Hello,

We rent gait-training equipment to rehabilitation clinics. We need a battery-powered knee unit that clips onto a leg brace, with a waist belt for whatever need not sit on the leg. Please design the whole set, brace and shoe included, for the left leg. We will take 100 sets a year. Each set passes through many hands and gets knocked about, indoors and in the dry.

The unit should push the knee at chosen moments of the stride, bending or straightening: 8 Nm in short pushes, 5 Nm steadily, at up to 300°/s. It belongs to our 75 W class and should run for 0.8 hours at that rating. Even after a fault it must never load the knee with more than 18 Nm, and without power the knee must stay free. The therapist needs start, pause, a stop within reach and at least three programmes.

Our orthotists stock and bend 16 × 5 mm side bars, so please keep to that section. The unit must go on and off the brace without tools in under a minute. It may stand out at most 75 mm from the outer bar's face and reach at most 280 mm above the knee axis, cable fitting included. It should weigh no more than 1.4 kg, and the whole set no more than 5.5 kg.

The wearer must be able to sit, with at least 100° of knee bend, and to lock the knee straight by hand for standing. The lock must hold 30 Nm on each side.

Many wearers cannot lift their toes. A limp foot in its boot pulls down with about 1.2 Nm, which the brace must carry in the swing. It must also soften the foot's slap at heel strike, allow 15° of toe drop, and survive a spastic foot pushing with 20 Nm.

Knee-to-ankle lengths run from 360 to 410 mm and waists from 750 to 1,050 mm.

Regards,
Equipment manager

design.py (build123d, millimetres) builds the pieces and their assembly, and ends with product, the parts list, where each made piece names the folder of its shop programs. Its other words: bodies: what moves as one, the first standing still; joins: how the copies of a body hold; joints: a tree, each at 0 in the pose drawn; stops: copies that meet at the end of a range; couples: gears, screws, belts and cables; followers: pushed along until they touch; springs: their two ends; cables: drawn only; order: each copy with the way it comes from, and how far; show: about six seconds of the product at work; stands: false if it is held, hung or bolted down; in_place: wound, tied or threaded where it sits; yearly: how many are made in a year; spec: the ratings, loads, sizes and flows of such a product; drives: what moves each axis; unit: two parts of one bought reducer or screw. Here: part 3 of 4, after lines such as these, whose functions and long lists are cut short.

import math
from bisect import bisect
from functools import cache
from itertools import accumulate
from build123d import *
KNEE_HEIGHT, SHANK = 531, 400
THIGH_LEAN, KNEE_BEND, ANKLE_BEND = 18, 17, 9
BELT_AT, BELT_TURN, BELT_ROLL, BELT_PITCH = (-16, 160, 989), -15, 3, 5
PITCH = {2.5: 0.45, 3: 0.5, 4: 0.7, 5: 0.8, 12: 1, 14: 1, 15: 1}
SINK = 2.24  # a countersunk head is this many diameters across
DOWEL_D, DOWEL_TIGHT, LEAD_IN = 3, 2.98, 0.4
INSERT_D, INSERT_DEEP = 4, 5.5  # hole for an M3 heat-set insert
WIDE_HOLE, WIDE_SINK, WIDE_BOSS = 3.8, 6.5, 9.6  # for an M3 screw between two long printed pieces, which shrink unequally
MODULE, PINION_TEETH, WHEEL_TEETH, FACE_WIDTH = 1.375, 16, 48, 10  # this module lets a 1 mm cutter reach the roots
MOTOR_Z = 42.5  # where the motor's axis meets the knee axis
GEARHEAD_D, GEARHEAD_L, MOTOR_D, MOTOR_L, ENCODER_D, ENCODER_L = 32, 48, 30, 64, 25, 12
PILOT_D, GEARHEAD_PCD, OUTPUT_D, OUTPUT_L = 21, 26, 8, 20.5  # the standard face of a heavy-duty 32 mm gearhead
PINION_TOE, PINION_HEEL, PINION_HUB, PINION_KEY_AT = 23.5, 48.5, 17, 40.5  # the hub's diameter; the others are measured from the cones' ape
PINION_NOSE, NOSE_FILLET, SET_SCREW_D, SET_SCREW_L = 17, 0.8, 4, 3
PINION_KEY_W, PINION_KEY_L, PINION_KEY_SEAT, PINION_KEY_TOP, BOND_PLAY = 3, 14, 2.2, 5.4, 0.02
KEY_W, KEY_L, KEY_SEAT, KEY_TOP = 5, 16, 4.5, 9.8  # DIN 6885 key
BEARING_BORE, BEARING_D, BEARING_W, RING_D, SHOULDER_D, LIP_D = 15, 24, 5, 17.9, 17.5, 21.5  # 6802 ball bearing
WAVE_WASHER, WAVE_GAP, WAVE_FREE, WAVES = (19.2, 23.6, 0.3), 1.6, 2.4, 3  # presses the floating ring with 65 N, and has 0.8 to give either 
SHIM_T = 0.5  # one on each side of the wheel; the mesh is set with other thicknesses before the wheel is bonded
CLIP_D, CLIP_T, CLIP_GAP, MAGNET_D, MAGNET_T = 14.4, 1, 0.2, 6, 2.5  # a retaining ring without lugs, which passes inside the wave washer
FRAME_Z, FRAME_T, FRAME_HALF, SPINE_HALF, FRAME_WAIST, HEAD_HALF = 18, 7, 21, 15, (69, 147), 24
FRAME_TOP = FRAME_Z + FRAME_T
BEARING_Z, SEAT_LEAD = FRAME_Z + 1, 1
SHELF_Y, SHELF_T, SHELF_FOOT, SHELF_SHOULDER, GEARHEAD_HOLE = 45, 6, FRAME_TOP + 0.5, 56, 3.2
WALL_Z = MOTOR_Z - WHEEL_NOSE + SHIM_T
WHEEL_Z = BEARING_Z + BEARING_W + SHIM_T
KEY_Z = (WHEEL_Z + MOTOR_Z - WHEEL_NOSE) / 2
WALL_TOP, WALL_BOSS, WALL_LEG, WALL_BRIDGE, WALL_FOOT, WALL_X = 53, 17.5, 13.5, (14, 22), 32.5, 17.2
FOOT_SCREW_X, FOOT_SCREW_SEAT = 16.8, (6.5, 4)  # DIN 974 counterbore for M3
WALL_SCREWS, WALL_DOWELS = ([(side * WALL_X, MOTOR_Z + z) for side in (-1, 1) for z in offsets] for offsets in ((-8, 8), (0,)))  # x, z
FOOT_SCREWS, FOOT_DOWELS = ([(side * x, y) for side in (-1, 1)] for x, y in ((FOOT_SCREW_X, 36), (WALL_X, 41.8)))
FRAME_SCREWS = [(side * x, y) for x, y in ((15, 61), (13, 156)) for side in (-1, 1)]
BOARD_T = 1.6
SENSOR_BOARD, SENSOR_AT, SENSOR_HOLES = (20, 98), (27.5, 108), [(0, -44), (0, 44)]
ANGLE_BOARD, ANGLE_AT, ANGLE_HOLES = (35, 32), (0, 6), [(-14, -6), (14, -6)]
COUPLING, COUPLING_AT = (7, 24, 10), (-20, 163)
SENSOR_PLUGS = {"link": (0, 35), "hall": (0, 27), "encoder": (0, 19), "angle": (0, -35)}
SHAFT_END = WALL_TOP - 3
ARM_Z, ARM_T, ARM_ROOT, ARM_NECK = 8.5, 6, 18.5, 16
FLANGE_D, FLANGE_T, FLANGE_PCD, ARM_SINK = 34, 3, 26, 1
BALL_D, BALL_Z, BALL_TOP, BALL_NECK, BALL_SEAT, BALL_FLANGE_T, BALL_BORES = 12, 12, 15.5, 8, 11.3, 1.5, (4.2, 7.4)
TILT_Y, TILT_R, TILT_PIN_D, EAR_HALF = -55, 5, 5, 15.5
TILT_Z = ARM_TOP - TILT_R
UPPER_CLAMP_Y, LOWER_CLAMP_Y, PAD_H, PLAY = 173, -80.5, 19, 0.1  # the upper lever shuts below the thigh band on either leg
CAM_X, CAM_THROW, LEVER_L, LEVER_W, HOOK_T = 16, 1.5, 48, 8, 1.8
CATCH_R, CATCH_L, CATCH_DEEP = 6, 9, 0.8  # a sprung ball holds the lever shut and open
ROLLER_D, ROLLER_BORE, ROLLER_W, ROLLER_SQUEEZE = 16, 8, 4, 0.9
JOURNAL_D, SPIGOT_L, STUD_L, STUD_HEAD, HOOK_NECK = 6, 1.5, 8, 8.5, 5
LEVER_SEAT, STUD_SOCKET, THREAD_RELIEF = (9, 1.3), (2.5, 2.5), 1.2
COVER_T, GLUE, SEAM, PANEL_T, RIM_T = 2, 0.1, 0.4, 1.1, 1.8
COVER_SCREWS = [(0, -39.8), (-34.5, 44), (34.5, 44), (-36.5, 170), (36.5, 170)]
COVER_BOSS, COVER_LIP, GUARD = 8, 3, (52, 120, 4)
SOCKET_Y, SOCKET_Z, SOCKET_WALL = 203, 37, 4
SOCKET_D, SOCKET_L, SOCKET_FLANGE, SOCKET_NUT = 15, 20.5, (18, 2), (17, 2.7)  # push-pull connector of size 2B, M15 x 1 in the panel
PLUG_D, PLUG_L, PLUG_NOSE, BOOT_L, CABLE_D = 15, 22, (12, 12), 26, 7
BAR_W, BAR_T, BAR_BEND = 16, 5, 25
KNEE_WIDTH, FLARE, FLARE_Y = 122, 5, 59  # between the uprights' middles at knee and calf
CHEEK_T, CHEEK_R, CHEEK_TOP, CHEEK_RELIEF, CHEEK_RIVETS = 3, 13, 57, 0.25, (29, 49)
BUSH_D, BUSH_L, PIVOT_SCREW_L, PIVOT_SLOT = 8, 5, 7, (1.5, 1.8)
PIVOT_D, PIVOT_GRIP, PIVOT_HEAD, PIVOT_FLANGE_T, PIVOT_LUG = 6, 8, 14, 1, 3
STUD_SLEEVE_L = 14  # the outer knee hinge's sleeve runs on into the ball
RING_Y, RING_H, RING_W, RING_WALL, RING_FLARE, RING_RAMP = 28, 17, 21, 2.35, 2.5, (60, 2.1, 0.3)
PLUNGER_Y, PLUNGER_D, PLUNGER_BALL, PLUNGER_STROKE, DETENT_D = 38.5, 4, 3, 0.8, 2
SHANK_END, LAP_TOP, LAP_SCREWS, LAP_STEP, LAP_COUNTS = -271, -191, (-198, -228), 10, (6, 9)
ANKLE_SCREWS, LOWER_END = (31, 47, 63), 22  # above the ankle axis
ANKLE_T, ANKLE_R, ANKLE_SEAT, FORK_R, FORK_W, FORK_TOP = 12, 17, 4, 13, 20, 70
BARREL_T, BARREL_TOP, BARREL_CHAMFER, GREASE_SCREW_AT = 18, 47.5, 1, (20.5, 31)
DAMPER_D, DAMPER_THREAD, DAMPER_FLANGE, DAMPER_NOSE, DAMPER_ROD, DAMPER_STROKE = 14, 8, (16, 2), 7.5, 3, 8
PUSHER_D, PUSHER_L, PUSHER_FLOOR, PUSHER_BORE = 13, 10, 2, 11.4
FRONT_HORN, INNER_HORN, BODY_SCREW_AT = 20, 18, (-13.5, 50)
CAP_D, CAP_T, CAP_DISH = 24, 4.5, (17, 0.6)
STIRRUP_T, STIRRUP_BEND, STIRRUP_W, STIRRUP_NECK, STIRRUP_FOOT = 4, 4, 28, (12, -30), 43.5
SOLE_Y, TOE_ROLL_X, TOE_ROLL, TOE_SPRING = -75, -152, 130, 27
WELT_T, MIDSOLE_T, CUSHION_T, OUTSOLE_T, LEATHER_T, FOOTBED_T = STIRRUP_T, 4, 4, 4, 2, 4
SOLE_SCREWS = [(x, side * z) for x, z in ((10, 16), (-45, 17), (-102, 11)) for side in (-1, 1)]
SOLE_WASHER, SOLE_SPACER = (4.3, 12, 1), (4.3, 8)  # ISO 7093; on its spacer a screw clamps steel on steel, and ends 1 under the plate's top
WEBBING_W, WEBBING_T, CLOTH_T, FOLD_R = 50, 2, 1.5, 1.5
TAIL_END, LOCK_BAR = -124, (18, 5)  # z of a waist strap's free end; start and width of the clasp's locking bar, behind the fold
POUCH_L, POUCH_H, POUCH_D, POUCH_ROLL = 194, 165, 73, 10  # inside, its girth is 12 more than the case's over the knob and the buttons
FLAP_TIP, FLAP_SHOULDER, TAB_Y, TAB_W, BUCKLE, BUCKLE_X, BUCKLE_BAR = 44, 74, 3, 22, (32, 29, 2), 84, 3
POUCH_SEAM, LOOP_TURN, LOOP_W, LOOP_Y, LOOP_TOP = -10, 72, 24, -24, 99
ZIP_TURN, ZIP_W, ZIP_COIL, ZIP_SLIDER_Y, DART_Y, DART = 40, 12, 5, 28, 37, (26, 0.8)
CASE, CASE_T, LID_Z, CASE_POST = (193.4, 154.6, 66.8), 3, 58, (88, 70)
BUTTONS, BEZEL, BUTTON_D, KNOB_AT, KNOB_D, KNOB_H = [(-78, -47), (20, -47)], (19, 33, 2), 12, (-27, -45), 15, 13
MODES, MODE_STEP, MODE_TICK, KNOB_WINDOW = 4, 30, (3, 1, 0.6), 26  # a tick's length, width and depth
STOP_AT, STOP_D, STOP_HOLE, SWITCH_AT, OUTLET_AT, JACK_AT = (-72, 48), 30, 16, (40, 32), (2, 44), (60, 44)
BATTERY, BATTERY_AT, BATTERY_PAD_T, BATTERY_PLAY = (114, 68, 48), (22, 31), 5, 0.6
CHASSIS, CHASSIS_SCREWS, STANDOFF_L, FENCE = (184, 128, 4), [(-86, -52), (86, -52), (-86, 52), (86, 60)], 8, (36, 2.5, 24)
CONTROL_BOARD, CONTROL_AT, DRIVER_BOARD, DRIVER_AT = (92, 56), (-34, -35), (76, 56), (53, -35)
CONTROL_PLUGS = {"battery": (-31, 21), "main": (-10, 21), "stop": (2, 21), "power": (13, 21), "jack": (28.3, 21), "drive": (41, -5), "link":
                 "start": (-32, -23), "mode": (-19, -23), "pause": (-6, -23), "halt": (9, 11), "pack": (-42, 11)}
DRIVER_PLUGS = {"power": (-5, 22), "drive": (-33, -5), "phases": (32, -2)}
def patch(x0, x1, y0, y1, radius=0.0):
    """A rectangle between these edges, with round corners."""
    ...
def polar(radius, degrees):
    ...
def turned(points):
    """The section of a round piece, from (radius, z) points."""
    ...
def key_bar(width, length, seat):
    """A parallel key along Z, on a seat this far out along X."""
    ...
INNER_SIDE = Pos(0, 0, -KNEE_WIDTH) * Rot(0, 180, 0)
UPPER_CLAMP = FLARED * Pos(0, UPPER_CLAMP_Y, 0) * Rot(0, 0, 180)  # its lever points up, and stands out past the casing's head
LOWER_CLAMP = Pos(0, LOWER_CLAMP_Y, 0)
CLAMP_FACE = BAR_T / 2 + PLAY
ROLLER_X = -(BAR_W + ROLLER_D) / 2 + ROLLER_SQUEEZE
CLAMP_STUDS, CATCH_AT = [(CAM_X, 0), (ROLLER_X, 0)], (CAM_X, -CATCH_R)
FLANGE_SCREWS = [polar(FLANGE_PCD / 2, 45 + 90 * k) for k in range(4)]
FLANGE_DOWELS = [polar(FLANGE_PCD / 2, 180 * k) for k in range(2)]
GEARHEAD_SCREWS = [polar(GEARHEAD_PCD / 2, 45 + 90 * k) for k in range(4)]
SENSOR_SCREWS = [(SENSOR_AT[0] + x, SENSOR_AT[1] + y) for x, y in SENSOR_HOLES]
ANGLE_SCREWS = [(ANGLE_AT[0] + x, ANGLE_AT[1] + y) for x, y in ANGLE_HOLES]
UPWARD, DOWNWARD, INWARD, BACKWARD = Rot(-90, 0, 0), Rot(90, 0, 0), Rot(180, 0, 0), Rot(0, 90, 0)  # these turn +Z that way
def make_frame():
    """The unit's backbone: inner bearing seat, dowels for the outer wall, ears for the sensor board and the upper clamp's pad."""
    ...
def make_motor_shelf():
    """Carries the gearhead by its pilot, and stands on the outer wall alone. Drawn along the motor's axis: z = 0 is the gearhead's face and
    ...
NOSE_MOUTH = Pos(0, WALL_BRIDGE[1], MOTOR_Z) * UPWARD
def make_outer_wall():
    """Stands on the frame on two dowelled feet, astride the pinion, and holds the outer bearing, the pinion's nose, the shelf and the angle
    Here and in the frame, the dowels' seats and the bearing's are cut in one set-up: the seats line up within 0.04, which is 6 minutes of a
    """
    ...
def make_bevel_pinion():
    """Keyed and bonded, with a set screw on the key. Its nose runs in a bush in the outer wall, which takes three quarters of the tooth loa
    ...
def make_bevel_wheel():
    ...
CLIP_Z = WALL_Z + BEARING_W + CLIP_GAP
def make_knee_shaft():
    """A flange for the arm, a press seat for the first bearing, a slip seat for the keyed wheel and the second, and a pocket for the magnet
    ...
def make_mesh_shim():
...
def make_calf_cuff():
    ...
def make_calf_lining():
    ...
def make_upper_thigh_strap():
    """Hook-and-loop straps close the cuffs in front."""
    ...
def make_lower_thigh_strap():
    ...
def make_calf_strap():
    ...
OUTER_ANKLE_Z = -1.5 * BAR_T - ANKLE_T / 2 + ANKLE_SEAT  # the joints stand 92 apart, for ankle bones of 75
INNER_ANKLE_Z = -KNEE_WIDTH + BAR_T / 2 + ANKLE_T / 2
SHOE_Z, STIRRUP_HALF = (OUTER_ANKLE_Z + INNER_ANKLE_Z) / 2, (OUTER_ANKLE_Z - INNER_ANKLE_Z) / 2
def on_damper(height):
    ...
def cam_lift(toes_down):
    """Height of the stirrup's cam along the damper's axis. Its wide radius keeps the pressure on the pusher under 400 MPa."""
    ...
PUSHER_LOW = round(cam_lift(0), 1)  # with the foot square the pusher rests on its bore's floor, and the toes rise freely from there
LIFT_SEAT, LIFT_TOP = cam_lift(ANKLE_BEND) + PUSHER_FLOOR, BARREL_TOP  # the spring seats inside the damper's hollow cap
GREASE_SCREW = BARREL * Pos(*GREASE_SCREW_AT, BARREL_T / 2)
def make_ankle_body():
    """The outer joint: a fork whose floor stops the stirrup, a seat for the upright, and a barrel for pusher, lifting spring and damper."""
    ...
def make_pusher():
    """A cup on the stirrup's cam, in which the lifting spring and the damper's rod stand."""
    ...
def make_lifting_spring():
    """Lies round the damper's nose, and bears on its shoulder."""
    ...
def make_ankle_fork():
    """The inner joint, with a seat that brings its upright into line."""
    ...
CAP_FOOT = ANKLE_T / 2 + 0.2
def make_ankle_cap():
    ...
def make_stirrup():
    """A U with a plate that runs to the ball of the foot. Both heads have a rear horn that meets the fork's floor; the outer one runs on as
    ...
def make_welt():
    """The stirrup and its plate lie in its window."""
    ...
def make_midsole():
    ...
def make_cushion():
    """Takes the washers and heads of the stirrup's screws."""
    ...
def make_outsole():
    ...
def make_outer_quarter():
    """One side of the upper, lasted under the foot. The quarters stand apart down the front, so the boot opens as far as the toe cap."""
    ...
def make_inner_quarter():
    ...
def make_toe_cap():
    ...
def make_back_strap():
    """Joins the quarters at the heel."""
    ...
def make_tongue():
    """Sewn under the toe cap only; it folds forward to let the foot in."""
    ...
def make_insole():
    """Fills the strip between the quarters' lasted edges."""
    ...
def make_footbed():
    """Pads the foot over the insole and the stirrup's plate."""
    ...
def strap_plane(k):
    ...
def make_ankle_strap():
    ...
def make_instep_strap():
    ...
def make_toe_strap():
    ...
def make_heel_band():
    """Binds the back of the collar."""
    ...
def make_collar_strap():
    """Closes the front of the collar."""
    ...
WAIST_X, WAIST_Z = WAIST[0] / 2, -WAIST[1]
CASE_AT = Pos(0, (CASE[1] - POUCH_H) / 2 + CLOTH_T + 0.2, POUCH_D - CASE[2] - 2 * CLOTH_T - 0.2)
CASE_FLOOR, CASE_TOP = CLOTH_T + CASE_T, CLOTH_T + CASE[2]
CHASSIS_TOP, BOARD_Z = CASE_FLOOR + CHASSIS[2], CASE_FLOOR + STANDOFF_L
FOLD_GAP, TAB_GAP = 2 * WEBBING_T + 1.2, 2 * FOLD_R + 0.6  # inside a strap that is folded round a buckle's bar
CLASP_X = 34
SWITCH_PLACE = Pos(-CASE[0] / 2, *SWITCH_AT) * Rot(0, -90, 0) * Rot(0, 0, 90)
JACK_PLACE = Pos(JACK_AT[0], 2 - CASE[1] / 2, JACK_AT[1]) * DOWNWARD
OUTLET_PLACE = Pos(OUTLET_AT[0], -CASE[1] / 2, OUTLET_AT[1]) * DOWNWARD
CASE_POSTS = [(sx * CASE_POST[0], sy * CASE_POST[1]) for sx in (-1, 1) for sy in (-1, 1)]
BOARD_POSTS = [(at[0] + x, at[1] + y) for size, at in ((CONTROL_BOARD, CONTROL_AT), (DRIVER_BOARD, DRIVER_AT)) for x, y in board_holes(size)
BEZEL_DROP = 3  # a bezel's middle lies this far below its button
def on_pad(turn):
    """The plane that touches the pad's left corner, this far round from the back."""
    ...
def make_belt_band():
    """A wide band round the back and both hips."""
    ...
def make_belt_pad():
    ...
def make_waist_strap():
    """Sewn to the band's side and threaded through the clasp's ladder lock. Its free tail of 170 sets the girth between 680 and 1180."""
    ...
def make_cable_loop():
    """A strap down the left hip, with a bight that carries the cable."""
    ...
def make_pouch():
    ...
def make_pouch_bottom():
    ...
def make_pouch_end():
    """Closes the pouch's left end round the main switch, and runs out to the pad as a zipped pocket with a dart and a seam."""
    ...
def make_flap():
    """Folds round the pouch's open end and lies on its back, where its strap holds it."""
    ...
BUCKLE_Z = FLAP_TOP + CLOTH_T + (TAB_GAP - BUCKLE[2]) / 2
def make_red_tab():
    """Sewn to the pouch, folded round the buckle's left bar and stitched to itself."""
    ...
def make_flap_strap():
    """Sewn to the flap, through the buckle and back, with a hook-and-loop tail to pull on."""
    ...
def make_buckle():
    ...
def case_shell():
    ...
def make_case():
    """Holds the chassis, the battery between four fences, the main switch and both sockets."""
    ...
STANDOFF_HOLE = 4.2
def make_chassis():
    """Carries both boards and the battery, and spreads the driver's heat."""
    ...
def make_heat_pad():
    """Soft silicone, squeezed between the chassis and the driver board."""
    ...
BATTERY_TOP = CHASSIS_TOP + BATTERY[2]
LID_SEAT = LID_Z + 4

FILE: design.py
def make_lid():
    """Carries the controls; its ribs press the battery into its cradle through a foam pad."""
    with BuildPart() as lid:
        add(case_shell())
        split(bisect_by=Plane.XY.offset(LID_Z))
        with BuildSketch(Plane.XY.offset(LID_Z)):
            with Locations(*CASE_POSTS):
                Circle(WIDE_BOSS / 2)
        extrude(amount=CASE_TOP - 1 - LID_Z)
        with BuildSketch(Plane.XY.offset(CASE_TOP - 1)):
            with Locations(BATTERY_AT), GridLocations(BATTERY[0] / 3, 0, 3, 1):
                Rectangle(2.5, BATTERY[1] - 16)
            with Locations(BATTERY_AT):
                Rectangle(BATTERY[0] * 2 / 3, 2.5)
        extrude(amount=BATTERY_TOP + BATTERY_PAD_T - 1.5 - CASE_TOP + 1)
        with BuildSketch(Plane.XY.offset(LID_Z + 2)):
            for side in (-1, 1):
                add(patch(*sorted((side * (CASE[0] / 2 - CASE_T - 1.8), side * (CASE[0] / 2 - CASE_T + 1))), -55, 55))
                add(patch(-75, 75, *sorted((side * (CASE[1] / 2 - CASE_T - 1.8), side * (CASE[1] / 2 - CASE_T + 1)))))
        extrude(amount=-2)
        with BuildSketch(Plane.XY.offset(LID_Z)):
            for side in (-1, 1):
                add(patch(*sorted((side * (CASE[0] / 2 - CASE_T - 1.8), side * (CASE[0] / 2 - CASE_T - 0.3))), -55, 55))
                add(patch(-75, 75, *sorted((side * (CASE[1] / 2 - CASE_T - 1.8), side * (CASE[1] / 2 - CASE_T - 0.3)))))
        extrude(amount=-2.5)
        with Locations((0, 0, CASE_TOP)):
            with Locations(*CASE_POSTS):
                CounterBoreHole(WIDE_HOLE / 2, WIDE_SINK / 2, CASE_TOP - LID_SEAT)
            for places, hole in ((BUTTONS, BUTTON_D), ([KNOB_AT], 9), ([STOP_AT], STOP_HOLE)):
                with Locations(*places):
                    Hole(hole / 2 + 0.15, CASE_T)
        with BuildSketch(Plane((*KNOB_AT, CASE_TOP))):
            with PolarLocations((KNOB_D + KNOB_WINDOW) / 4, MODES, 90 - MODE_STEP * (MODES - 1) / 2, MODES * MODE_STEP):
                Rectangle(*MODE_TICK[:2])
        extrude(amount=-MODE_TICK[2], mode=Mode.SUBTRACT)
    return lid.part


def make_battery_pad():
    with BuildPart() as pad:
        with BuildSketch():
            RectangleRounded(BATTERY[0] - 24, BATTERY[1] - 10, 4)
        extrude(amount=BATTERY_PAD_T)
    return pad.part


def make_bezel():
    with BuildPart() as bezel:
        with BuildSketch():
            with Locations((0, -BEZEL_DROP)):
                RectangleRounded(*BEZEL[:2], 4)
            Circle(BUTTON_D / 2 + 0.15, mode=Mode.SUBTRACT)
        extrude(amount=BEZEL[2])
    return bezel.part


# ---------------------------------------------------------------- bought parts
def round_part(*section):
    with BuildPart() as part:
        revolve(turned(section), Axis.Z)
    return part.part


def tube(bore, outside, low, high):
    return round_part((bore / 2, low), (outside / 2, low), (outside / 2, high), (bore / 2, high))


def screw(standard, d, length):
    """A socket screw: ISO4762 cap, ISO7380 button, ISO10642 countersunk or ISO4026 set."""
    r, head = d / 2, {"ISO4762": {2.5: 4.5, 3: 5.5, 4: 7}.get(d), "ISO7380": 1.9 * d, "ISO10642": SINK * d, "ISO4026": d}[standard] / 2
    top = {"ISO4762": [(r, 0), (head, 0), (head, 0.9 * d), (head - 0.1 * d, d)],
           "ISO7380": [(r, 0), (head, 0), (head, 0.08 * d), (0.9 * head, 0.25 * d), (0.7 * head, 0.43 * d), (0.45 * head, 0.55 * d)],
           "ISO10642": [(r, r - head), (head, 0)], "ISO4026": [(r, 0)]}[standard]
    with BuildPart() as part:
        revolve(turned([(0, -length), (0.8 * r, -length), (r, 0.12 * d - length), *top, (0, top[-1][1])]), Axis.Z)
        with BuildSketch(Plane.XY.offset(top[-1][1])):
            RegularPolygon(d * (0.4 if standard == "ISO4762" else 0.3), 6, major_radius=False)
        extrude(amount=-0.42 * d, mode=Mode.SUBTRACT)
    return part.part


def nut(d, across, height):
    with BuildPart() as part:
        with BuildSketch():
            RegularPolygon(across / 2, 6, major_radius=False)
            Circle(d / 2, mode=Mode.SUBTRACT)
        extrude(amount=height)
    return part.part


def open_ring(groove, outside, thickness, mouth):
    with BuildPart() as ring:
        with BuildSketch():
            Circle(outside / 2)
            Circle(groove / 2, mode=Mode.SUBTRACT)
            add(patch(0, outside, -mouth / 2, mouth / 2), mode=Mode.SUBTRACT)
        extrude(amount=thickness)
    return ring.part


def bush(length):
    return tube(PIVOT_D, BUSH_D + 0.04, -length, 0)


def make_wave_washer():
    bore, outside, thickness = WAVE_WASHER
    rise = (WAVE_GAP + WAVE_FREE) / 2 - thickness
    with BuildPart() as washer:
        edges = [Edge.make_spline([Vector(*polar(d / 2, a), -rise * math.sin(math.radians(WAVES * a / 2)) ** 2) for a in range(0, 360, 10)], periodic=True)
                 for d in (bore, outside)]
        add(Solid.extrude(Face.make_surface_from_curves(*edges), (0, 0, -thickness)))
    return washer.part


def make_key():
    return key_bar(KEY_W, KEY_L, KEY_SEAT)


def make_pinion_key():
    return key_bar(PINION_KEY_W, PINION_KEY_L, PINION_KEY_SEAT)


MOTOR_END = GEARHEAD_L + MOTOR_L


def make_gearhead():
    r, bore = GEARHEAD_D / 2, OUTPUT_D / 2 + 0.05
    with BuildPart() as housing:
        revolve(turned([(bore, -1.5), (PILOT_D / 2 - 0.02, -1.5), (PILOT_D / 2 - 0.02, 0), (r, 0), (r, GEARHEAD_L), (8, GEARHEAD_L),
                        (8, GEARHEAD_L - 4), (13, GEARHEAD_L - 4), (13, 14), (bore, 14)]), Axis.Z)
        with Locations(*[Pos(x, y) * INWARD for x, y in GEARHEAD_SCREWS]):
            Hole(1.5, 6)
    return housing.part


def make_gearhead_output():
    """The planet carrier with its keyed shaft."""
    r = (OUTPUT_D - BOND_PLAY) / 2
    with BuildPart() as output:
        revolve(turned([(0, -OUTPUT_L), (r - 0.4, -OUTPUT_L), (r, 0.4 - OUTPUT_L), (r, 14.1), (12.5, 14.1), (12.5, 42), (4.5, 42),
                        (4.5, 32), (0, 32)]), Axis.Z)
        with Locations((0, 0, PINION_KEY_AT - SHELF_Y - SHELF_T)):
            add(make_pinion_key(), mode=Mode.SUBTRACT)
    return output.part


def make_motor_stator():
    r, low, high = MOTOR_D / 2, GEARHEAD_L, MOTOR_END
    return round_part((2.55, low - 2), (8, low - 2), (8, low), (r, low), (r, high - 0.5), (r - 0.5, high), (2.55, high), (2.55, high - 7),
                      (8, high - 7), (8, low + 7), (2.55, low + 7))


def make_motor_rotor():
    """With the gearhead's sun below and the encoder's magnet above."""
    low, high = GEARHEAD_L + 7.1, MOTOR_END - 7.1
    return round_part((0, 33), (4, 33), (4, 43), (2.5, 43), (2.5, low), (7.6, low), (7.6, high), (2.5, high), (2.5, MOTOR_END + 2),
                      (6, MOTOR_END + 2), (6, MOTOR_END + 6), (0, MOTOR_END + 6))


def make_motor_encoder():
    r, top = ENCODER_D / 2, MOTOR_END + ENCODER_L
    return round_part((8, MOTOR_END), (r, MOTOR_END), (r, top - 0.5), (r - 0.5, top), (0, top), (0, top - 4), (8, top - 4))


def make_motor_coupling():
    """Plug and receptacle in the motor's three leads, on an adhesive base."""
    with BuildPart() as coupling:
        Box(*COUPLING, align=(Align.CENTER, Align.CENTER, Align.MIN))
        with Locations((-COUPLING[0] / 2, 0, COUPLING[2] / 2)):
            Box(4, 10, 3)
    return coupling.part

PLUG_LATCH = (-4, -7)  # where the plug's latches spring into the socket's groove


def make_socket():
    r, (flange, face), (nose, deep), (catch, ramp_end) = SOCKET_D / 2, SOCKET_FLANGE, PLUG_NOSE, PLUG_LATCH
    bore = nose / 2 + 0.02
    return round_part((0, -SOCKET_L), (5, -SOCKET_L), (5, -14), (r, -14), (r, 0), (flange / 2, 0), (flange / 2, face), (bore, face), (bore, catch),
                      (bore + 0.5, catch), (bore + 0.5, ramp_end), (bore, ramp_end), (bore, face - deep - 0.5), (0, face - deep - 0.5))


def make_plug():
    """Pushed in, it latches; a pull on its sleeve frees it."""
    r, face, (nose, deep), (catch, ramp_end) = PLUG_D / 2, SOCKET_FLANGE[1], PLUG_NOSE, PLUG_LATCH
    return round_part((0, face - deep), (nose / 2, face - deep), (nose / 2, ramp_end), (nose / 2 + 0.45, catch - 0.05), (nose / 2, catch - 0.05),
                      (nose / 2, face), (r, face), (r, 13), (r - 1, 14), (r - 1, PLUG_L - 1.5), (r - 2, PLUG_L), (0, PLUG_L))


def make_plug_boot():
    r = CABLE_D / 2
    return round_part((r, PLUG_L), (r + 1.5, PLUG_L), (r + 1.5, PLUG_L + 6), (r + 0.6, PLUG_L + BOOT_L), (r, PLUG_L + BOOT_L))


BALL_SEATED = math.sqrt(PLUNGER_BALL ** 2 - DETENT_D ** 2) / 2  # how far a ball's centre stays from the face whose hole it rests in
BALL_FREE = PLUNGER_BALL / 2 - PLUNGER_STROKE  # and how far it lies inside its plunger, when nothing presses it
RING_BALL_Z, LEVER_BALL_Z = RING_BORE[1] / 2 - BALL_SEATED, LEVER_TOP + BALL_SEATED


def plunger(length):
    """Its mouth lies at z = 0."""
    r, bore, floor = PLUNGER_D / 2 + 0.01, PLUNGER_BALL / 2 + 0.05, -PLUNGER_BALL - 0.2
    return round_part((0, -length), (r - 0.3, -length), (r, 0.5 - length), (r, 0), (bore, 0), (bore, floor), (0, floor))


def make_plunger_ball():
    with BuildPart() as ball:
        Sphere(PLUNGER_BALL / 2)
    return ball.part


def make_damper():
    """Drawn from its flange, which is drawn up against the barrel. Its slotted end sets the resistance."""
    r, nose, bore, (flange, high) = DAMPER_D / 2, DAMPER_NOSE / 2, DAMPER_ROD / 2 + 0.05, DAMPER_FLANGE
    end, cap = PUSHER_LOW + PUSHER_FLOOR + DAMPER_STROKE - BARREL_TOP, PUSHER_BORE / 2
    with BuildPart() as damper:
        revolve(turned([(bore, end), (nose, end), (nose, 0), (cap, 0), (cap, -DAMPER_THREAD), (r, -DAMPER_THREAD), (r, 0), (flange / 2, 0),
                        (flange / 2, high - 0.5), (flange / 2 - 0.5, high), (0, high), (0, -DAMPER_THREAD), (bore, -DAMPER_THREAD)]), Axis.Z)
        with Locations((0, 0, high)):
            Box(flange, 1.2, high, mode=Mode.SUBTRACT)
    return damper.part


def make_damper_rod():
    return tube(0, DAMPER_ROD, 0, 2 * DAMPER_STROKE - 1)


def make_standoff():
    return tube(3, STANDOFF_HOLE, 0, STANDOFF_L)


def make_battery():
    with BuildPart() as battery:
        Box(*BATTERY, align=(Align.CENTER, Align.CENTER, Align.MIN))
        fillet(battery.edges(), 3)
    return battery.part


def make_button():
    """Its cap stands in a guard."""
    with BuildPart() as button:
        revolve(turned([(0, -22), (5, -22), (5, -11), (BUTTON_D / 2, -11), (BUTTON_D / 2, 0), (0, 0)]), Axis.Z)
        for size, low, high, mode in (((15, 17), 0, 4, Mode.ADD), ((12.5, 14), 1, 4, Mode.SUBTRACT), ((11, 12), 1, 5, Mode.ADD)):
            with BuildSketch(Plane.XY.offset(low)):
                RectangleRounded(*size, 1)
            extrude(amount=high - low, mode=mode)
    return button.part


def make_stop_button():
    r, neck = STOP_D / 2, STOP_HOLE / 2
    return round_part((0, -28), (neck - 0.5, -28), (neck - 0.5, -9), (neck, -9), (neck, 0), (r, 0), (r, 6), (r - 1, 7), (r - 3, 7), (r - 3, 2),
                      (r - 5, 2), (r - 5, 7), (r - 8, 9), (0, 10))


def make_mode_switch():
    return round_part((0, -CASE_T - 14), (9, -CASE_T - 14), (9, -CASE_T), (4.5, -CASE_T), (4.5, 4), (3, 4), (3, KNOB_H), (0, KNOB_H))


def make_knob():
    r, top = KNOB_D / 2, KNOB_H + 2.5
    with BuildPart() as knob:
        revolve(turned([(3, 4.5), (6.8, 4.5), (6.8, 2.5), (r, 2.5), (r - 0.5, top - 1), (r - 1.5, top), (0, top), (0, KNOB_H), (3, KNOB_H)]), Axis.Z)
        with Locations(Rot(0, 0, 90 + MODE_STEP / 2) * Pos(r, 0, top)):
            Box(1.5 * r, MODE_TICK[1], 2 * MODE_TICK[2], mode=Mode.SUBTRACT)
    return knob.part


def make_main_switch():
    with BuildPart() as switch:
        with BuildSketch():
            with GridLocations(7, 0, 2, 1):
                Rectangle(0.8, 4.8)
        extrude(amount=-17.1)
        for size, height in (((19, 12.7), -11), ((21, 15), 2)):
            with BuildSketch():
                Rectangle(*size)
            extrude(amount=height)
        with BuildSketch(Plane.XZ):
            Polygon((-8.3, 2), (8.3, 2), (8.3, 5.1), (-8.3, 3.1), align=None)
        extrude(amount=5, both=True)
    return switch.part


def make_charging_jack():
    return round_part((0, -13), (3.25, -13), (3.25, -8), (4, -8), (4, 0), (5, 0), (5, 2), (2.8, 2), (2.8, -7), (0, -7))


def make_zip():
    """Its tapes, the closed coil, and the slider with its pull."""
    with BuildPart() as zip_:
        for width, length, height in ((ZIP_W, POUCH_H, CLOTH_T), (ZIP_COIL, POUCH_H - 2 * ZIP_COIL, 2 * CLOTH_T)):
            with BuildSketch():
                Rectangle(width, length)
            extrude(amount=height)
        with BuildSketch():
            with Locations((0, ZIP_SLIDER_Y)):
                RectangleRounded(2 * ZIP_COIL, 12, 3)
        extrude(amount=3 * CLOTH_T)
        with BuildSketch(Plane.XY.offset(3 * CLOTH_T)):
            with Locations((0, ZIP_SLIDER_Y - 9)):
                SlotOverall(22, 7, rotation=90)
        extrude(amount=CLOTH_T)
    return zip_.part


def clasp(tongue):
    """Half of the side-release clasp. Its ladder lock is a bar that the strap is folded round, and a second that pinches the tail on the strap."""
    half, bar = WEBBING_W / 2 + 0.5, -CLASP_X - WEBBING_T - FOLD_GAP / 2
    lock = -CLASP_X - LOCK_BAR[0] - 1
    with BuildPart() as part:
        with BuildSketch():
            add(patch(2 - CLASP_X, -14 if tongue else 14, -half - 4, half + 4, 2))
        extrude(amount=5.5, both=True)
        with BuildSketch():
            add(patch(lock - LOCK_BAR[1], 8 - CLASP_X, -half - 3.5, half + 3.5, 1.5))
            add(patch(lock - 2 * LOCK_BAR[1], 3 - CLASP_X, -half, half), mode=Mode.SUBTRACT)
        extrude(amount=FOLD_GAP / 2 + 0.5, both=True)
        with BuildSketch(Plane.XY.offset(-FOLD_GAP / 2 - 0.5)):
            add(patch(lock - LOCK_BAR[1], lock, -half - 1, half + 1))
        extrude(amount=FOLD_GAP + 0.7 - WEBBING_T)
        with Locations(Pos(bar, 0, 0) * UPWARD):
            Cylinder(FOLD_GAP / 2, 2 * half + 2)
        with Locations((-2 if tongue else 2, 0)):
            Box(24, 2 * half - 4, 7, mode=Mode.ADD if tongue else Mode.SUBTRACT)
    return part.part


THIGH = Pos(0, 0, KNEE_HEIGHT) * Rot(0, -THIGH_LEAN, 0) * Rot(90, 0, 0)
SHIN = THIGH * Rot(0, 0, KNEE_BEND)
ANKLE = SHIN * Pos(0, -SHANK, 0)
FOOT = ANKLE * Rot(0, 0, ANKLE_BEND)
SHOE = FOOT * Pos(0, 0, SHOE_Z)
BELT = Pos(*BELT_AT) * Rot(0, 0, BELT_TURN) * Rot(BELT_ROLL, BELT_PITCH, 0) * Plane.YZ.location
BOX = BELT * CASE_AT
APEX = Pos(0, 0, MOTOR_Z)
MOTOR = THIGH * APEX * Pos(0, SHELF_Y + SHELF_T, 0) * UPWARD
WHEEL_AHEAD = KNEE_BEND - 90 % (360 / WHEEL_TEETH)  # from where a gap of the wheel lies under the pinion
PINION_SPIN = Rot(0, 0, 90 + 180 / PINION_TEETH + WHEEL_AHEAD * WHEEL_TEETH / PINION_TEETH)
PINION = THIGH * APEX * UPWARD * PINION_SPIN
CLAMPS = [THIGH * UPPER_CLAMP, SHIN * LOWER_CLAMP]
HINGES = [THIGH, THIGH * INNER_SIDE]
BEARINGS = [THIGH * Pos(0, 0, z) for z in (BEARING_Z, WALL_Z)]
ANKLES = [ANKLE * Pos(0, 0, OUTER_ANKLE_Z), ANKLE * Pos(0, 0, INNER_ANKLE_Z) * Rot(0, 180, 0)]
LAPS = [SHIN * side * Pos(0, 0, -BAR_T) for side in CALF_SIDES]
SOCKETS = [THIGH * SOCKET_AT, BOX * OUTLET_PLACE]
PANEL = BOX * Pos(0, 0, CASE_TOP)
CLASP = BELT * Pos(0, 0, WAIST_Z - WEBBING_T - FOLD_GAP / 2)
SOCKET_NUTS = [socket * Pos(0, 0, -wall) * INWARD for socket, wall in zip(SOCKETS, (SOCKET_WALL, CASE_T))]
CATCHES = [clamp * Pos(*CATCH_AT, 0) for clamp in CLAMPS]
ROLLERS = [clamp * Pos(ROLLER_X, 0, LEVER_TOP - ROLLER_W) for clamp in CLAMPS]
PUSHER, LIFT, DAMPER_SEAT = (ANKLES[0] * on_damper(height) for height in (cam_lift(ANKLE_BEND), LIFT_SEAT, BARREL_TOP))
SOLE_WASHERS = [SHOE * Pos(x, SOLE_Y - WELT_T - MIDSOLE_T, z) * DOWNWARD for x, z in SOLE_SCREWS]
INSERTS = [*[THIGH * Pos(x, y, FRAME_Z + COVER_LIP) * INWARD for x, y in COVER_SCREWS], *[BOX * Pos(x, y, LID_Z) for x, y in CASE_POSTS]]

# Each screw's name, standard, diameter, length and places.
SCREWS = {
    "Gearhead screw": ("ISO4762", 3, 10, [MOTOR * Pos(x, y, -SHELF_T) * INWARD for x, y in GEARHEAD_SCREWS]),
    "Set screw": ("ISO4026", SET_SCREW_D, SET_SCREW_L, [PINION * Pos(PINION_KEY_SEAT + PINION_KEY_W + SET_SCREW_L, 0, PINION_KEY_AT) * BACKWARD]),
    "Foot screw": ("ISO4762", 3, 8, [THIGH * Pos(x, y, FRAME_Z + FOOT_SCREW_SEAT[1]) * INWARD for x, y in FOOT_SCREWS]),
    "Wall screw": ("ISO4762", 3, 12, [THIGH * Pos(x, SHELF_Y + SHELF_T, z) * UPWARD for x, z in WALL_SCREWS]),
    "Board screw": ("ISO4762", 2.5, 6, [THIGH * Pos(x, y, z + BOARD_T)
                                        for places, z in ((ANGLE_SCREWS, WALL_TOP), (SENSOR_SCREWS, FRAME_TOP)) for x, y in places]),
    "Frame screw": ("ISO7380", 3, 8, [THIGH * Pos(x, y, FRAME_Z - COVER_T) * INWARD for x, y in FRAME_SCREWS]),
    "Cover screw": ("ISO7380", 3, 6, [THIGH * Pos(x, y, FRAME_Z) * INWARD for x, y in COVER_SCREWS]),
    "Arm screw": ("ISO10642", 3, 8, [SHIN * Pos(x, y, ARM_Z + ARM_SINK) * INWARD for x, y in FLANGE_SCREWS]),
    "Ball bolt": ("ISO4762", 4, 12, [THIGH * Pos(0, 0, BALL_SEAT)]),
    "Band screw": ("ISO10642", 3, 8, [*[THIGH * place for places in THIGH_BAND_SCREWS for place in places],
                                      *[SHIN * place for place in CALF_BAND_SCREWS]]),
    "Lap screw": ("ISO7380", 5, 10, [lap * Pos(0, y, 1.5 * BAR_T) for lap in LAPS for y in LAP_SCREWS]),
    "Ankle screw": ("ISO7380", 4, 12, [lap * Pos(0, y - SHANK, BAR_T / 2) for lap in LAPS for y in ANKLE_SCREWS]),
    "Cap screw": ("ISO7380", 4, 12, [ANKLES[0] * Pos(0, 0, CAP_FOOT + CAP_T - 2.5)]),
    "Grease screw": ("ISO7380", 2.5, 3, [ANKLES[0] * GREASE_SCREW]),
    "Body screw": ("ISO7380", 3, 6, [ANKLES[0] * Pos(*BODY_SCREW_AT, ANKLE_T / 2)]),
    "Sole screw": ("ISO7380", 4, 8, [washer * Pos(0, 0, SOLE_WASHER[2]) for washer in SOLE_WASHERS]),
    "Chassis screw": ("ISO10642", 3, 6, [BOX * Pos(x, y, CLOTH_T) * INWARD for x, y in CHASSIS_SCREWS]),
    "Post screw": ("ISO7380", 3, 6, [BOX * Pos(x, y, BOARD_Z + BOARD_T) for x, y in BOARD_POSTS]),
    "Lid screw": ("ISO7380", 3, 8, [BOX * Pos(x, y, LID_SEAT) for x, y in CASE_POSTS]),
}


def copies(piece, places):
    return [place * piece for place in places]


def screws(name):
    return copies(screw(*SCREWS[name][:3]), SCREWS[name][3])


if __name__ == "__main__":
    assembly = Compound(children=[
        THIGH * make_frame(),  # Frame-1
        MOTOR * make_motor_shelf(),  # Motor shelf-1
        THIGH * make_outer_wall(),  # Outer wall-1
        MOTOR * make_gearhead(),  # Gearhead-1
        MOTOR * PINION_SPIN * make_gearhead_output(),  # Gearhead output-1
        MOTOR * make_motor_stator(),  # Motor stator-1
        MOTOR * make_motor_rotor(),  # Motor rotor-1
        MOTOR * make_motor_encoder(),  # Motor encoder-1
        PINION * make_bevel_pinion(),  # Bevel pinion-1
        PINION * Pos(0, 0, PINION_KEY_AT) * make_pinion_key(),  # Pinion key-1
        THIGH * NOSE_MOUTH * bush(BUSH_L),  # Pinion bush-1
        SHIN * APEX * INWARD * make_bevel_wheel(),  # Bevel wheel-1
        SHIN * make_knee_shaft(),  # Knee shaft-1
        SHIN * Pos(0, 0, KEY_Z) * make_key(),  # Key-1
        *copies(make_mesh_shim(), [SHIN * Pos(0, 0, z) for z in (WHEEL_Z - SHIM_T, WALL_Z - SHIM_T)]),  # Mesh shim
        SHIN * Pos(0, 0, CLIP_Z) * open_ring(CLIP_D, SHOULDER_D, CLIP_T, 2),  # Circlip-1
        THIGH * Pos(0, 0, WALL_Z + BEARING_W + WAVE_GAP) * make_wave_washer(),  # Wave washer-1
        SHIN * Pos(0, 0, SHAFT_END - MAGNET_T) * tube(0, MAGNET_D, 0, MAGNET_T),  # Magnet-1
        *copies(tube(BEARING_BORE, RING_D, 0, BEARING_W), BEARINGS),  # Bearing inner ring
        *copies(tube(RING_D + 0.6, BEARING_D, 0, BEARING_W), BEARINGS),  # Bearing outer ring
        *copies(tube(0, DOWEL_D, 0, 10), [THIGH * Pos(x, y, FRAME_TOP - 6) for x, y in FOOT_DOWELS]),  # Foot dowel
        *copies(tube(0, DOWEL_D, 0, 10), [THIGH * Pos(x, SHELF_Y - 5, z) * UPWARD for x, z in WALL_DOWELS]),  # Wall dowel
        *copies(tube(0, DOWEL_D, 0, 8), [SHIN * Pos(x, y, ARM_Z + 0.8) for x, y in FLANGE_DOWELS]),  # Arm dowel
        THIGH * Pos(*COUPLING_AT, FRAME_TOP) * make_motor_coupling(),  # Motor coupling-1
        THIGH * Pos(*ANGLE_AT, WALL_TOP) * make_angle_board(),  # Angle board-1
        THIGH * Pos(*SENSOR_AT, FRAME_TOP) * make_sensor_board(),  # Sensor board-1
        SHIN * make_drive_arm(),  # Drive arm-1
        SHIN * make_socket_liner(),  # Socket liner-1
        SHIN * make_tilt_block(),  # Tilt block-1
        SHIN * SPRING_SEAT * make_tilt_spring(),  # Tilt spring-1
        SHIN * Pos(EAR_HALF, TILT_Y, TILT_Z) * BACKWARD * make_tilt_pin(),  # Tilt pin-1
        SHIN * Pos(-EAR_HALF - PLAY - 0.72, TILT_Y, TILT_Z) * BACKWARD * open_ring(4, 9, 0.7, 3.3),  # Pin clip-1
        *copies(make_cam_lever(), [clamp * Pos(CAM_X, 0, 0) for clamp in CLAMPS]),  # Cam lever
        *copies(make_cam_shaft(), [clamp * Pos(CAM_X, 0, 0) for clamp in CLAMPS]),  # Cam shaft
        *copies(make_roller_shaft(), [clamp * Pos(ROLLER_X, 0, 0) for clamp in CLAMPS]),  # Roller shaft
        *copies(make_roller(), ROLLERS),  # Roller
        *copies(make_roller_hub(), ROLLERS),  # Roller hub
        *copies(plunger(CATCH_L), [catch * Pos(0, 0, CLAMP_FACE) * INWARD for catch in CATCHES]),  # Lever plunger
        *copies(make_plunger_ball(), [catch * Pos(0, 0, LEVER_BALL_Z) for catch in CATCHES]),  # Lever ball
        THIGH * make_leg_side_cover(),  # Leg-side cover-1
        THIGH * make_main_cover(),  # Main cover-1
        THIGH * make_rim(),  # Rim-1
        THIGH * make_face_panel(),  # Face panel-1
        THIGH * make_nameplate(),  # Nameplate-1
        THIGH * make_lamp_lens(),  # Lamp lens-1
        *copies(make_socket(), SOCKETS),  # Socket
        *copies(make_plug(), SOCKETS),  # Plug
        *copies(make_plug_boot(), SOCKETS),  # Plug boot
        *copies(nut(SOCKET_D, *SOCKET_NUT), SOCKET_NUTS),  # Socket nut
        *copies(nut(BUTTON_D, 14, 2.5), [PANEL * Pos(x, y, -CASE_T) * INWARD for x, y in BUTTONS]),  # Panel nut
        THIGH * make_outer_thigh_upright(),  # Outer thigh upright-1
        THIGH * Pos(0, 0, -KNEE_WIDTH) * make_inner_thigh_upright(),  # Inner thigh upright-1
        *copies(make_outer_cheek(), HINGES),  # Outer cheek
        *copies(make_inner_cheek(), [hinge * Rot(0, 180, 0) for hinge in HINGES]),  # Inner cheek
        *copies(make_cheek_rivet(), [hinge * Pos(0, CHEEK_RIVETS[0], 0) for hinge in HINGES]),  # Cheek rivet
        *copies(make_stop_rivet(), [hinge * Pos(0, CHEEK_RIVETS[1], 0) for hinge in HINGES]),  # Stop rivet
        *copies(make_lock_ring(), [hinge * Pos(0, RING_Y, 0) for hinge in HINGES]),  # Lock ring
        *copies(plunger(BAR_T + CHEEK_T), [hinge * Pos(0, PLUNGER_Y, CHEEK_FACE) for hinge in HINGES]),  # Plunger
        *copies(make_plunger_ball(), [hinge * Pos(0, PLUNGER_Y, RING_BALL_Z) for hinge in HINGES]),  # Plunger ball
        THIGH * Pos(0, 0, -PIVOT_GRIP / 2) * make_stud_sleeve(),  # Stud sleeve-1
        *copies(make_pivot_sleeve(), [place * Pos(0, 0, -PIVOT_GRIP / 2) for place in (HINGES[1], *ANKLES)]),  # Pivot sleeve
        *copies(make_pivot_screw(), [place * Pos(0, 0, STUD_Z) for place in (HINGES[1], ANKLES[1])]),  # Pivot screw
        THIGH * make_ball_stud(),  # Ball stud-1
        THIGH * make_lower_thigh_band(),  # Lower thigh band-1
        THIGH * make_upper_thigh_band(),  # Upper thigh band-1
        THIGH * make_thigh_cuff(),  # Thigh cuff-1
        THIGH * make_thigh_lining(),  # Thigh lining-1
        THIGH * make_upper_thigh_strap(),  # Upper thigh strap-1
        THIGH * make_lower_thigh_strap(),  # Lower thigh strap-1
        SHIN * make_outer_shank_upright(),  # Outer shank upright-1
        SHIN * Pos(0, 0, -KNEE_WIDTH) * make_inner_shank_upright(),  # Inner shank upright-1
        *copies(bush(BUSH_L), [hinge * Pos(0, 0, BAR_T / 2) for hinge in HINGES]),  # Hinge bush
        *copies(make_lower_upright(), LAPS),  # Lower upright
        SHIN * make_calf_band(),  # Calf band-1
        SHIN * make_calf_cuff(),  # Calf cuff-1
        SHIN * make_calf_lining(),  # Calf lining-1
        SHIN * make_calf_strap(),  # Calf strap-1
        ANKLES[0] * make_ankle_body(),  # Ankle body-1
        ANKLES[1] * make_ankle_fork(),  # Ankle fork-1
        ANKLES[0] * make_ankle_cap(),  # Ankle cap-1
        DAMPER_SEAT * make_damper(),  # Damper-1
        LIFT * make_damper_rod(),  # Damper rod-1
        LIFT * make_lifting_spring(),  # Lifting spring-1
        PUSHER * make_pusher(),  # Pusher-1
        SHOE * make_stirrup(),  # Stirrup-1
        *copies(bush(STIRRUP_T), [ankle * Pos(0, 0, STIRRUP_T / 2) for ankle in ANKLES]),  # Ankle bush
        *copies(tube(*SOLE_WASHER[:2], 0, SOLE_WASHER[2]), SOLE_WASHERS),  # Sole washer
        *copies(tube(*SOLE_SPACER, -MIDSOLE_T, 0), SOLE_WASHERS),  # Sole spacer
        SHOE * make_welt(),  # Welt-1
        SHOE * make_midsole(),  # Midsole-1
        SHOE * make_cushion(),  # Cushion-1
        SHOE * make_outsole(),  # Outsole-1
        SHOE * make_outer_quarter(),  # Outer quarter-1
        SHOE * make_inner_quarter(),  # Inner quarter-1
        SHOE * make_toe_cap(),  # Toe cap-1
        SHOE * make_back_strap(),  # Back strap-1
        SHOE * make_tongue(),  # Tongue-1
        SHOE * make_insole(),  # Insole-1
        SHOE * make_footbed(),  # Footbed-1
        SHOE * strap_plane(0).location * make_ankle_strap(),  # Ankle strap-1
        SHOE * strap_plane(1).location * make_instep_strap(),  # Instep strap-1
        SHOE * strap_plane(2).location * make_toe_strap(),  # Toe strap-1
        SHOE * strap_plane(3).location * make_heel_band(),  # Heel band-1
        SHOE * strap_plane(4).location * make_collar_strap(),  # Collar strap-1
        BELT * make_belt_band(),  # Belt band-1
        BELT * make_belt_pad(),  # Belt pad-1
        *copies(make_waist_strap(), [BELT, BELT * Rot(0, 0, 180)]),  # Waist strap
        CLASP * clasp(False),  # Clasp body-1
        CLASP * Rot(0, 0, 180) * clasp(True),  # Clasp tongue-1
        BELT * on_pad(LOOP_TURN) * make_cable_loop(),  # Cable loop-1
        BELT * make_pouch(),  # Pouch-1
        BELT * make_pouch_bottom(),  # Pouch bottom-1
        BELT * make_pouch_end(),  # Pouch end-1
        BELT * on_pad(ZIP_TURN) * make_zip(),  # Zip-1
        BELT * make_flap(),  # Flap-1
        BELT * make_red_tab(),  # Red tab-1
        BELT * make_flap_strap(),  # Flap strap-1
        BELT * Pos(BUCKLE_X, TAB_Y, BUCKLE_Z) * make_buckle(),  # Buckle-1
        BOX * make_case(),  # Case-1
        BOX * make_lid(),  # Lid-1
        BOX * Pos(0, 0, CASE_FLOOR) * make_chassis(),  # Chassis-1

        *copies(make_standoff(), [BOX * Pos(x, y, CASE_FLOOR) for x, y in BOARD_POSTS]),  # Standoff
        BOX * Pos(*DRIVER_AT, CHASSIS_TOP) * make_heat_pad(),  # Heat pad-1
        BOX * Pos(*BATTERY_AT, CHASSIS_TOP) * make_battery(),  # Battery-1
        BOX * Pos(*BATTERY_AT, BATTERY_TOP) * make_battery_pad(),  # Battery pad-1
        BOX * Pos(*CONTROL_AT, BOARD_Z) * make_control_board(),  # Control board-1
        BOX * Pos(*DRIVER_AT, BOARD_Z) * make_driver_board(),  # Driver board-1
        *copies(make_bezel(), [PANEL * Pos(x, y, 0) for x, y in BUTTONS]),  # Bezel
        *copies(make_button(), [PANEL * Pos(x, y, BEZEL[2]) for x, y in BUTTONS]),  # Button
        PANEL * Pos(*KNOB_AT, 0) * make_mode_switch(),  # Mode switch-1
        PANEL * Pos(*KNOB_AT, 0) * nut(9, 11, 2),  # Mode switch nut-1
        PANEL * Pos(*KNOB_AT, 0) * make_knob(),  # Knob-1
        PANEL * Pos(*STOP_AT, 0) * make_stop_button(),  # Stop button-1
        PANEL * Pos(*STOP_AT, -CASE_T) * INWARD * nut(STOP_HOLE, 19, 3),  # Stop button nut-1
        BOX * SWITCH_PLACE * make_main_switch(),  # Main switch-1
        BOX * JACK_PLACE * make_charging_jack(),  # Charging jack-1
        BOX * JACK_PLACE * Pos(0, 0, -CASE_T) * INWARD * nut(8, 13, 4),  # Jack nut-1
        *copies(tube(3, INSERT_D, -4, 0), INSERTS),  # Insert
        *screws("Gearhead screw"),  # Gearhead screw
        *screws("Set screw"),  # Set screw
        *screws("Foot screw"),  # Foot screw
        *screws("Wall screw"),  # Wall screw
        *screws("Board screw"),  # Board screw
        *screws("Frame screw"),  # Frame screw
        *screws("Cover screw"),  # Cover screw
        *screws("Arm screw"),  # Arm screw
        *screws("Ball bolt"),  # Ball bolt
        *screws("Band screw"),  # Band screw
        *screws("Lap screw"),  # Lap screw
        *screws("Ankle screw"),  # Ankle screw
        *screws("Cap screw"),  # Cap screw
        *screws("Grease screw"),  # Grease screw
        *screws("Body screw"),  # Body screw
        *screws("Sole screw"),  # Sole screw
        *screws("Chassis screw"),  # Chassis screw
        *screws("Post screw"),  # Post screw
        *screws("Lid screw"),  # Lid screw
    ])


# ---------------------------------------------------------------- the product
def made(material, finish, *names, **more):
    return {name: {"folder": name.lower().replace(" ", "_").replace("-", "_"), "material": material, "finish": finish, **more} for name in names}


def bought(name, material, finish, grams, *threads):
    return {"bought": name, "material": material, "finish": finish, "grams": grams, **({"threads": list(threads)} if threads else {})}


def thread(male, d, low, high, pitch=None, at=(0, 0)):
    return {"male": male, "d": d, "pitch": pitch or PITCH[d], "from": [*at, low], "to": [*at, high]}


GEARMOTOR = ("brushless motor 24 V 75 W, 107 mNm at 3.7 A, with Hall sensors, winding thermistor, 500-line encoder and heavy-duty planetary "
             f"gearhead 23:1, 85%, 4 Nm rated and 6 Nm peak, keyed {OUTPUT_D} mm shaft")
CONTACTS = "size 2B, 14 contacts of 6.5 A, keyed"
CONNECTOR = f"round push-pull cable plug, {CONTACTS}"
PLUNGER, LEVER_PLUNGER = "press-in spring plunger 4 x 8, 5 N", f"press-in spring plunger 4 x {CATCH_L}, heavy, 14 N"
CLASP_NAME = "side-release buckle for 50 mm webbing, with a ladder lock in each half"
DAMPER = (f"oil damper cartridge for an ankle joint, with M{DAMPER_D} x 1 spring cap, {DAMPER_STROKE} mm stroke, "
          "adjustable 100 to 600 N at 45 mm/s, self-returning")
BUSH, ANKLE_BUSH = (f"wrapped plain bush with PTFE lining {PIVOT_D}x{BUSH_D}x{length}" for length in (BUSH_L, STIRRUP_T))
STEEL = "stainless steel 304"
PIECES = {
    **made("aluminium 6061-T6", "aluminium", "Frame", "Motor shelf", "Outer wall", "Tilt block", "Ankle fork", "Lower upright",
           "Outer thigh upright", "Inner thigh upright", "Outer shank upright", "Inner shank upright"),
    **made("aluminium 7075-T6", "aluminium", "Cam lever"),
    **made("aluminium 7075-T6", "#1c1c1e anodised", "Drive arm"),
    **made("aluminium 6061-T6", "#1c1c1e anodised", "Ankle body", "Ankle cap"),
    **made("aluminium 5052-H32", "aluminium", "Lower thigh band", "Upper thigh band", "Calf band", "Chassis"),
    **made("alloy steel 42CrMo4", "blackened steel", "Bevel pinion", "Bevel wheel", "Tilt pin"),
    **made("stainless steel 303", "stainless steel", "Knee shaft", "Lock ring", "Ball stud", "Roller hub"),
    **made("stainless steel 303", "stainless steel", "Cam shaft", "Roller shaft",
           threads=[thread(True, 4, STUD_SEAT + THREAD_RELIEF, CLAMP_FACE + STUD_L)]),
    **made("stainless steel 303", "stainless steel", "Pivot screw", threads=[thread(True, 4, -THREAD_RELIEF, -PIVOT_SCREW_L)]),
    **made("stainless steel 303", "stainless steel", "Pivot sleeve", threads=[thread(False, 4, SLEEVE_L, -PIVOT_FLANGE_T)]),
    **made("stainless steel 303", "stainless steel", "Stud sleeve", threads=[thread(False, 4, STUD_SLEEVE_L, -PIVOT_FLANGE_T)]),
    **made(STEEL, "stainless steel", "Mesh shim", "Outer cheek", "Inner cheek", "Stirrup", "Buckle", "Tilt spring"),
    **made(STEEL, "stainless steel", "Cheek rivet", "Stop rivet", set=True),
    **made("spring steel", "blackened steel", "Lifting spring"),
    **made("phosphor bronze", "bronze", "Pusher"),
    **made("acetal (POM)", "white plastic", "Socket liner"),
    **made("TPU", "#1e50b4 rubber", "Roller"),
    **made("PA12", "#202123 paint", "Main cover", "Leg-side cover"),
    **made("PA12", "#161618 paint", "Face panel"),
    **made("PA12", "#d2d5d8 paint", "Rim", "Nameplate"),
    **made("PA12", "black plastic", "Case", "Lid"),
    **made("resin", "#141824 plastic", "Lamp lens"),
    **made("acrylic", "white plastic", "Bezel"),
    **made("FR4", "green", "Sensor board", "Angle board", "Control board", "Driver board"),
    **made("leather", "#19191b leather", "Thigh cuff", "Calf cuff", "Upper thigh strap", "Lower thigh strap", "Calf strap", "Welt", "Midsole",
           "Outer quarter", "Inner quarter", "Toe cap", "Back strap", "Tongue", "Insole", "Ankle strap", "Instep strap", "Toe strap", "Heel band",
           "Collar strap"),
    **made("felt", "#eeeee4 felt", "Thigh lining", "Calf lining"),
    **made("felt", "#141415 felt", "Belt pad"),
    **made("foam", "black foam", "Cushion", "Footbed", "Battery pad"),
    **made("rubber", "black rubber", "Outsole"),
    **made("fabric", "#141415 fabric", "Belt band", "Waist strap", "Cable loop", "Pouch", "Pouch bottom", "Pouch end", "Flap", "Flap strap"),
    **made("fabric", "#cc1424 fabric", "Red tab"),
    "Gearhead": bought(GEARMOTOR, "steel", "stainless steel", 120, *[thread(False, 3, 0, 6, at=place) for place in GEARHEAD_SCREWS]),
    "Gearhead output": bought(GEARMOTOR, "steel", "steel", 64),
    "Motor stator": bought(GEARMOTOR, "steel", "blackened steel", 175),
    "Motor rotor": bought(GEARMOTOR, "steel", "steel", 67),
    "Motor encoder": bought(GEARMOTOR, "PBT-GF30", "black plastic", 12),
    "Bearing inner ring": {"bought": "BEARING 6802"},
    "Bearing outer ring": {"bought": "BEARING 6802"},
    "Key": bought(f"parallel key DIN 6885 A {KEY_W}x{KEY_W}x{KEY_L}", "steel C45", "steel", 2.9),
    "Pinion key": bought(f"parallel key DIN 6885 A {PINION_KEY_W}x{PINION_KEY_W}x{PINION_KEY_L}", "steel C45", "steel", 0.9),
    "Circlip": {**bought(f"circlip without lugs {BEARING_BORE}x{CLIP_T}", "spring steel", "blackened steel", 0.6), "flexible": True},
    "Wave washer": {**bought(f"wave washer for a {BEARING_D} mm bearing, {WAVE_FREE} free, 65 N at {WAVE_GAP}", "spring steel", "blackened steel", 0.4),
                    "flexible": True},
    "Magnet": {"bought": f"MAGNET {MAGNET_D}x{MAGNET_T}"},  # magnetised across its diameter
    "Foot dowel": {"bought": f"ISO2338 {DOWEL_D}x10"},
    "Wall dowel": {"bought": f"ISO2338 {DOWEL_D}x10"},
    "Arm dowel": {"bought": f"ISO2338 {DOWEL_D}x8"},
    "Pin clip": {"bought": "DIN6799 4"},
    "Motor coupling": bought("wire-to-wire connector, 3 x 8.5 A, keyed and latched", "PA6", "black plastic", 4),
    "Socket": bought(f"round push-pull panel socket, {CONTACTS}", "brass", "nickel", 19, thread(True, SOCKET_D, 0, -9)),
    "Socket nut": bought("panel nut M15 x 1", "brass", "nickel", 1.7, thread(False, SOCKET_D, 0, SOCKET_NUT[1])),
    "Plug": bought(CONNECTOR, "brass", "nickel", 28),
    "Plug boot": bought(CONNECTOR, "rubber", "black rubber", 2),
    "Panel nut": bought("panel nut M12 x 1", "brass", "nickel", 1.3, thread(False, BUTTON_D, 0, 2.5)),
    "Hinge bush": bought(BUSH, "phosphor bronze", "bronze", 0.9),
    "Pinion bush": bought(BUSH, "phosphor bronze", "bronze", 0.9),
    "Ankle bush": bought(ANKLE_BUSH, "phosphor bronze", "bronze", 0.7),
    "Sole washer": bought("large washer ISO 7093 M4", STEEL, "stainless steel", 0.8),
    "Sole spacer": bought(f"spacer sleeve {SOLE_SPACER[0]} x {SOLE_SPACER[1]} x {MIDSOLE_T}", STEEL, "stainless steel", 1.1),
    "Lever plunger": bought(LEVER_PLUNGER, STEEL, "stainless steel", 0.6),
    "Lever ball": bought(LEVER_PLUNGER, STEEL, "stainless steel", 0.1),
    "Plunger": bought(PLUNGER, STEEL, "stainless steel", 0.5),
    "Plunger ball": bought(PLUNGER, STEEL, "stainless steel", 0.1),
    "Damper": bought(DAMPER, "steel", "blackened steel", 17, thread(True, DAMPER_D, 0, -DAMPER_THREAD)),
    "Damper rod": bought(DAMPER, "steel", "chrome", 1),
    "Clasp body": bought(CLASP_NAME, "acetal (POM)", "black plastic", 16),
    "Clasp tongue": bought(CLASP_NAME, "acetal (POM)", "black plastic", 12),
    "Zip": {**bought(f"closed-end coil zip No. {ZIP_COIL}, {POUCH_H - 2 * ZIP_COIL} mm", "fabric", "#141415 fabric", 4), "flexible": True},
    "Battery": bought("lithium-ion battery pack 22.2 V 4 Ah, 10 A, with balancing protection board, 10k thermistor and keyed plugs", "ABS", "#2a4a8c plastic", 640),
    "Button": bought("square push button switch 12 mm, 24 V 0.1 A", "PC", "light grey plastic", 6, thread(True, BUTTON_D, 0, -11)),
    "Mode switch": bought("binary-coded rotary switch, 4 positions, 24 V 0.1 A", "PBT-GF30", "grey plastic", 9, thread(True, 9, -CASE_T, 4, 0.75)),
    "Mode switch nut": bought("panel nut M9 x 0.75", "brass", "nickel", 0.7, thread(False, 9, 0, 2, 0.75)),
    "Knob": bought("push-on pointer knob 15 mm for a 6 mm knurled shaft", "ABS", "black plastic", 2),
    "Stop button": bought("latching stop button switch 16 mm with guard, two poles normally closed, 30 V 10 A", "PC", "black plastic", 20,
                          thread(True, STOP_HOLE, 0, -9, 1)),
    "Stop button nut": bought("panel nut M16 x 1", "PA6", "black plastic", 0.6, thread(False, STOP_HOLE, 0, 3, 1)),
    "Main switch": {"bought": "SWITCH rocker"},
    "Charging jack": {"bought": "JACK 5.5x2.1"},
    "Jack nut": {"bought": "ISO4035 M8x1"},
    "Heat pad": bought("self-adhesive thermal gap pad 36 x 40 x 5, 3 W/mK", "silicone", "light grey rubber", 19),
    "Standoff": {"bought": f"STANDOFF M3x{STANDOFF_L}"},
    "Insert": {"bought": "INSERT M3x4"},
    **{name: {"bought": f"{standard} M{d}x{length}", "finish": "blackened steel" if name in ("Cap screw", "Set screw") else "stainless steel"}
       for name, (standard, d, length, _) in SCREWS.items()},
}


def at(frame, x=0.0, y=0.0, z=0.0):
    return [round(v, 4) for v in (frame * Pos(x, y, z)).position]


def way(frame, x=0.0, y=0.0, z=0.0):
    return [round(v, 6) for v in (frame * Pos(x, y, z)).position - frame.position]


def some(name, *numbers):
    return [f"{name}-{k}" for k in numbers]


def span(name, first, last):
    return some(name, *range(first, last + 1))


def one(*names):
    return [f"{name}-1" for name in names]


def put(names, frame, x, y, z, travel=30, **more):
    return {"put": names, "from": way(frame, x, y, z), "travel": travel, **more}


def group(name, first, *steps):
    return {"group": name, "steps": [{"put": first}, *steps]}


def hinge(name, on, frame, reach=None, axis=(0, 0, 1), moves=None, **more):
    return {"name": name, "type": "hinge", "on": on, "moves": moves or name, "at": at(frame), "axis": way(frame, *axis),
            **({"range": reach} if reach else {}), **more}


def slide(name, on, frame, reach, axis, **more):
    return {**hinge(name, on, frame, reach, axis, **more), "type": "slide"}


def lead(d, points, start, end, finish="black rubber"):
    """A cable through points on the thigh and the belt, which leaves the first along start and reaches the last along end."""
    places = [Vector(p) for p in points]
    ways = [Vector(start), *((c - b).normalized() + (b - a).normalized() for a, b, c in zip(places, places[1:], places[2:])), Vector(end)]
    return {"d": d, "finish": finish, "through": [["thigh", list(p), list(w.normalized())] for p, w in zip(places, ways)]}


def wire(frame, d, start, end, finish, *points):
    return lead(d, [at(frame, *p) for p in points], way(frame, *start), way(frame, *end), finish)


def cores(frame, finishes, start, end, first, last, *points):
    """Power wires side by side, which lie first apart at one end and last apart at the other."""
    steps = [Vector(first) + (Vector(last) - Vector(first)) * i / (len(points) - 1) for i in range(len(points))]
    return [wire(frame, 2, start, end, finish, *[Vector(p) + step * (k - (len(finishes) - 1) / 2) for p, step in zip(points, steps)])
            for k, finish in enumerate(finishes)]


def plug_at(middle, place, z, up=0):
    return middle[0] + place[0], middle[1] + place[1], z + BOARD_T + up


def sensor(name, up=4.5):
    return plug_at(SENSOR_AT, SENSOR_PLUGS[name], FRAME_TOP, up)


def control(name, up=4.5):
    return plug_at(CONTROL_AT, CONTROL_PLUGS[name], BOARD_Z, up)


def driver(name, up=4.5):
    return plug_at(DRIVER_AT, DRIVER_PLUGS[name], BOARD_Z, up)
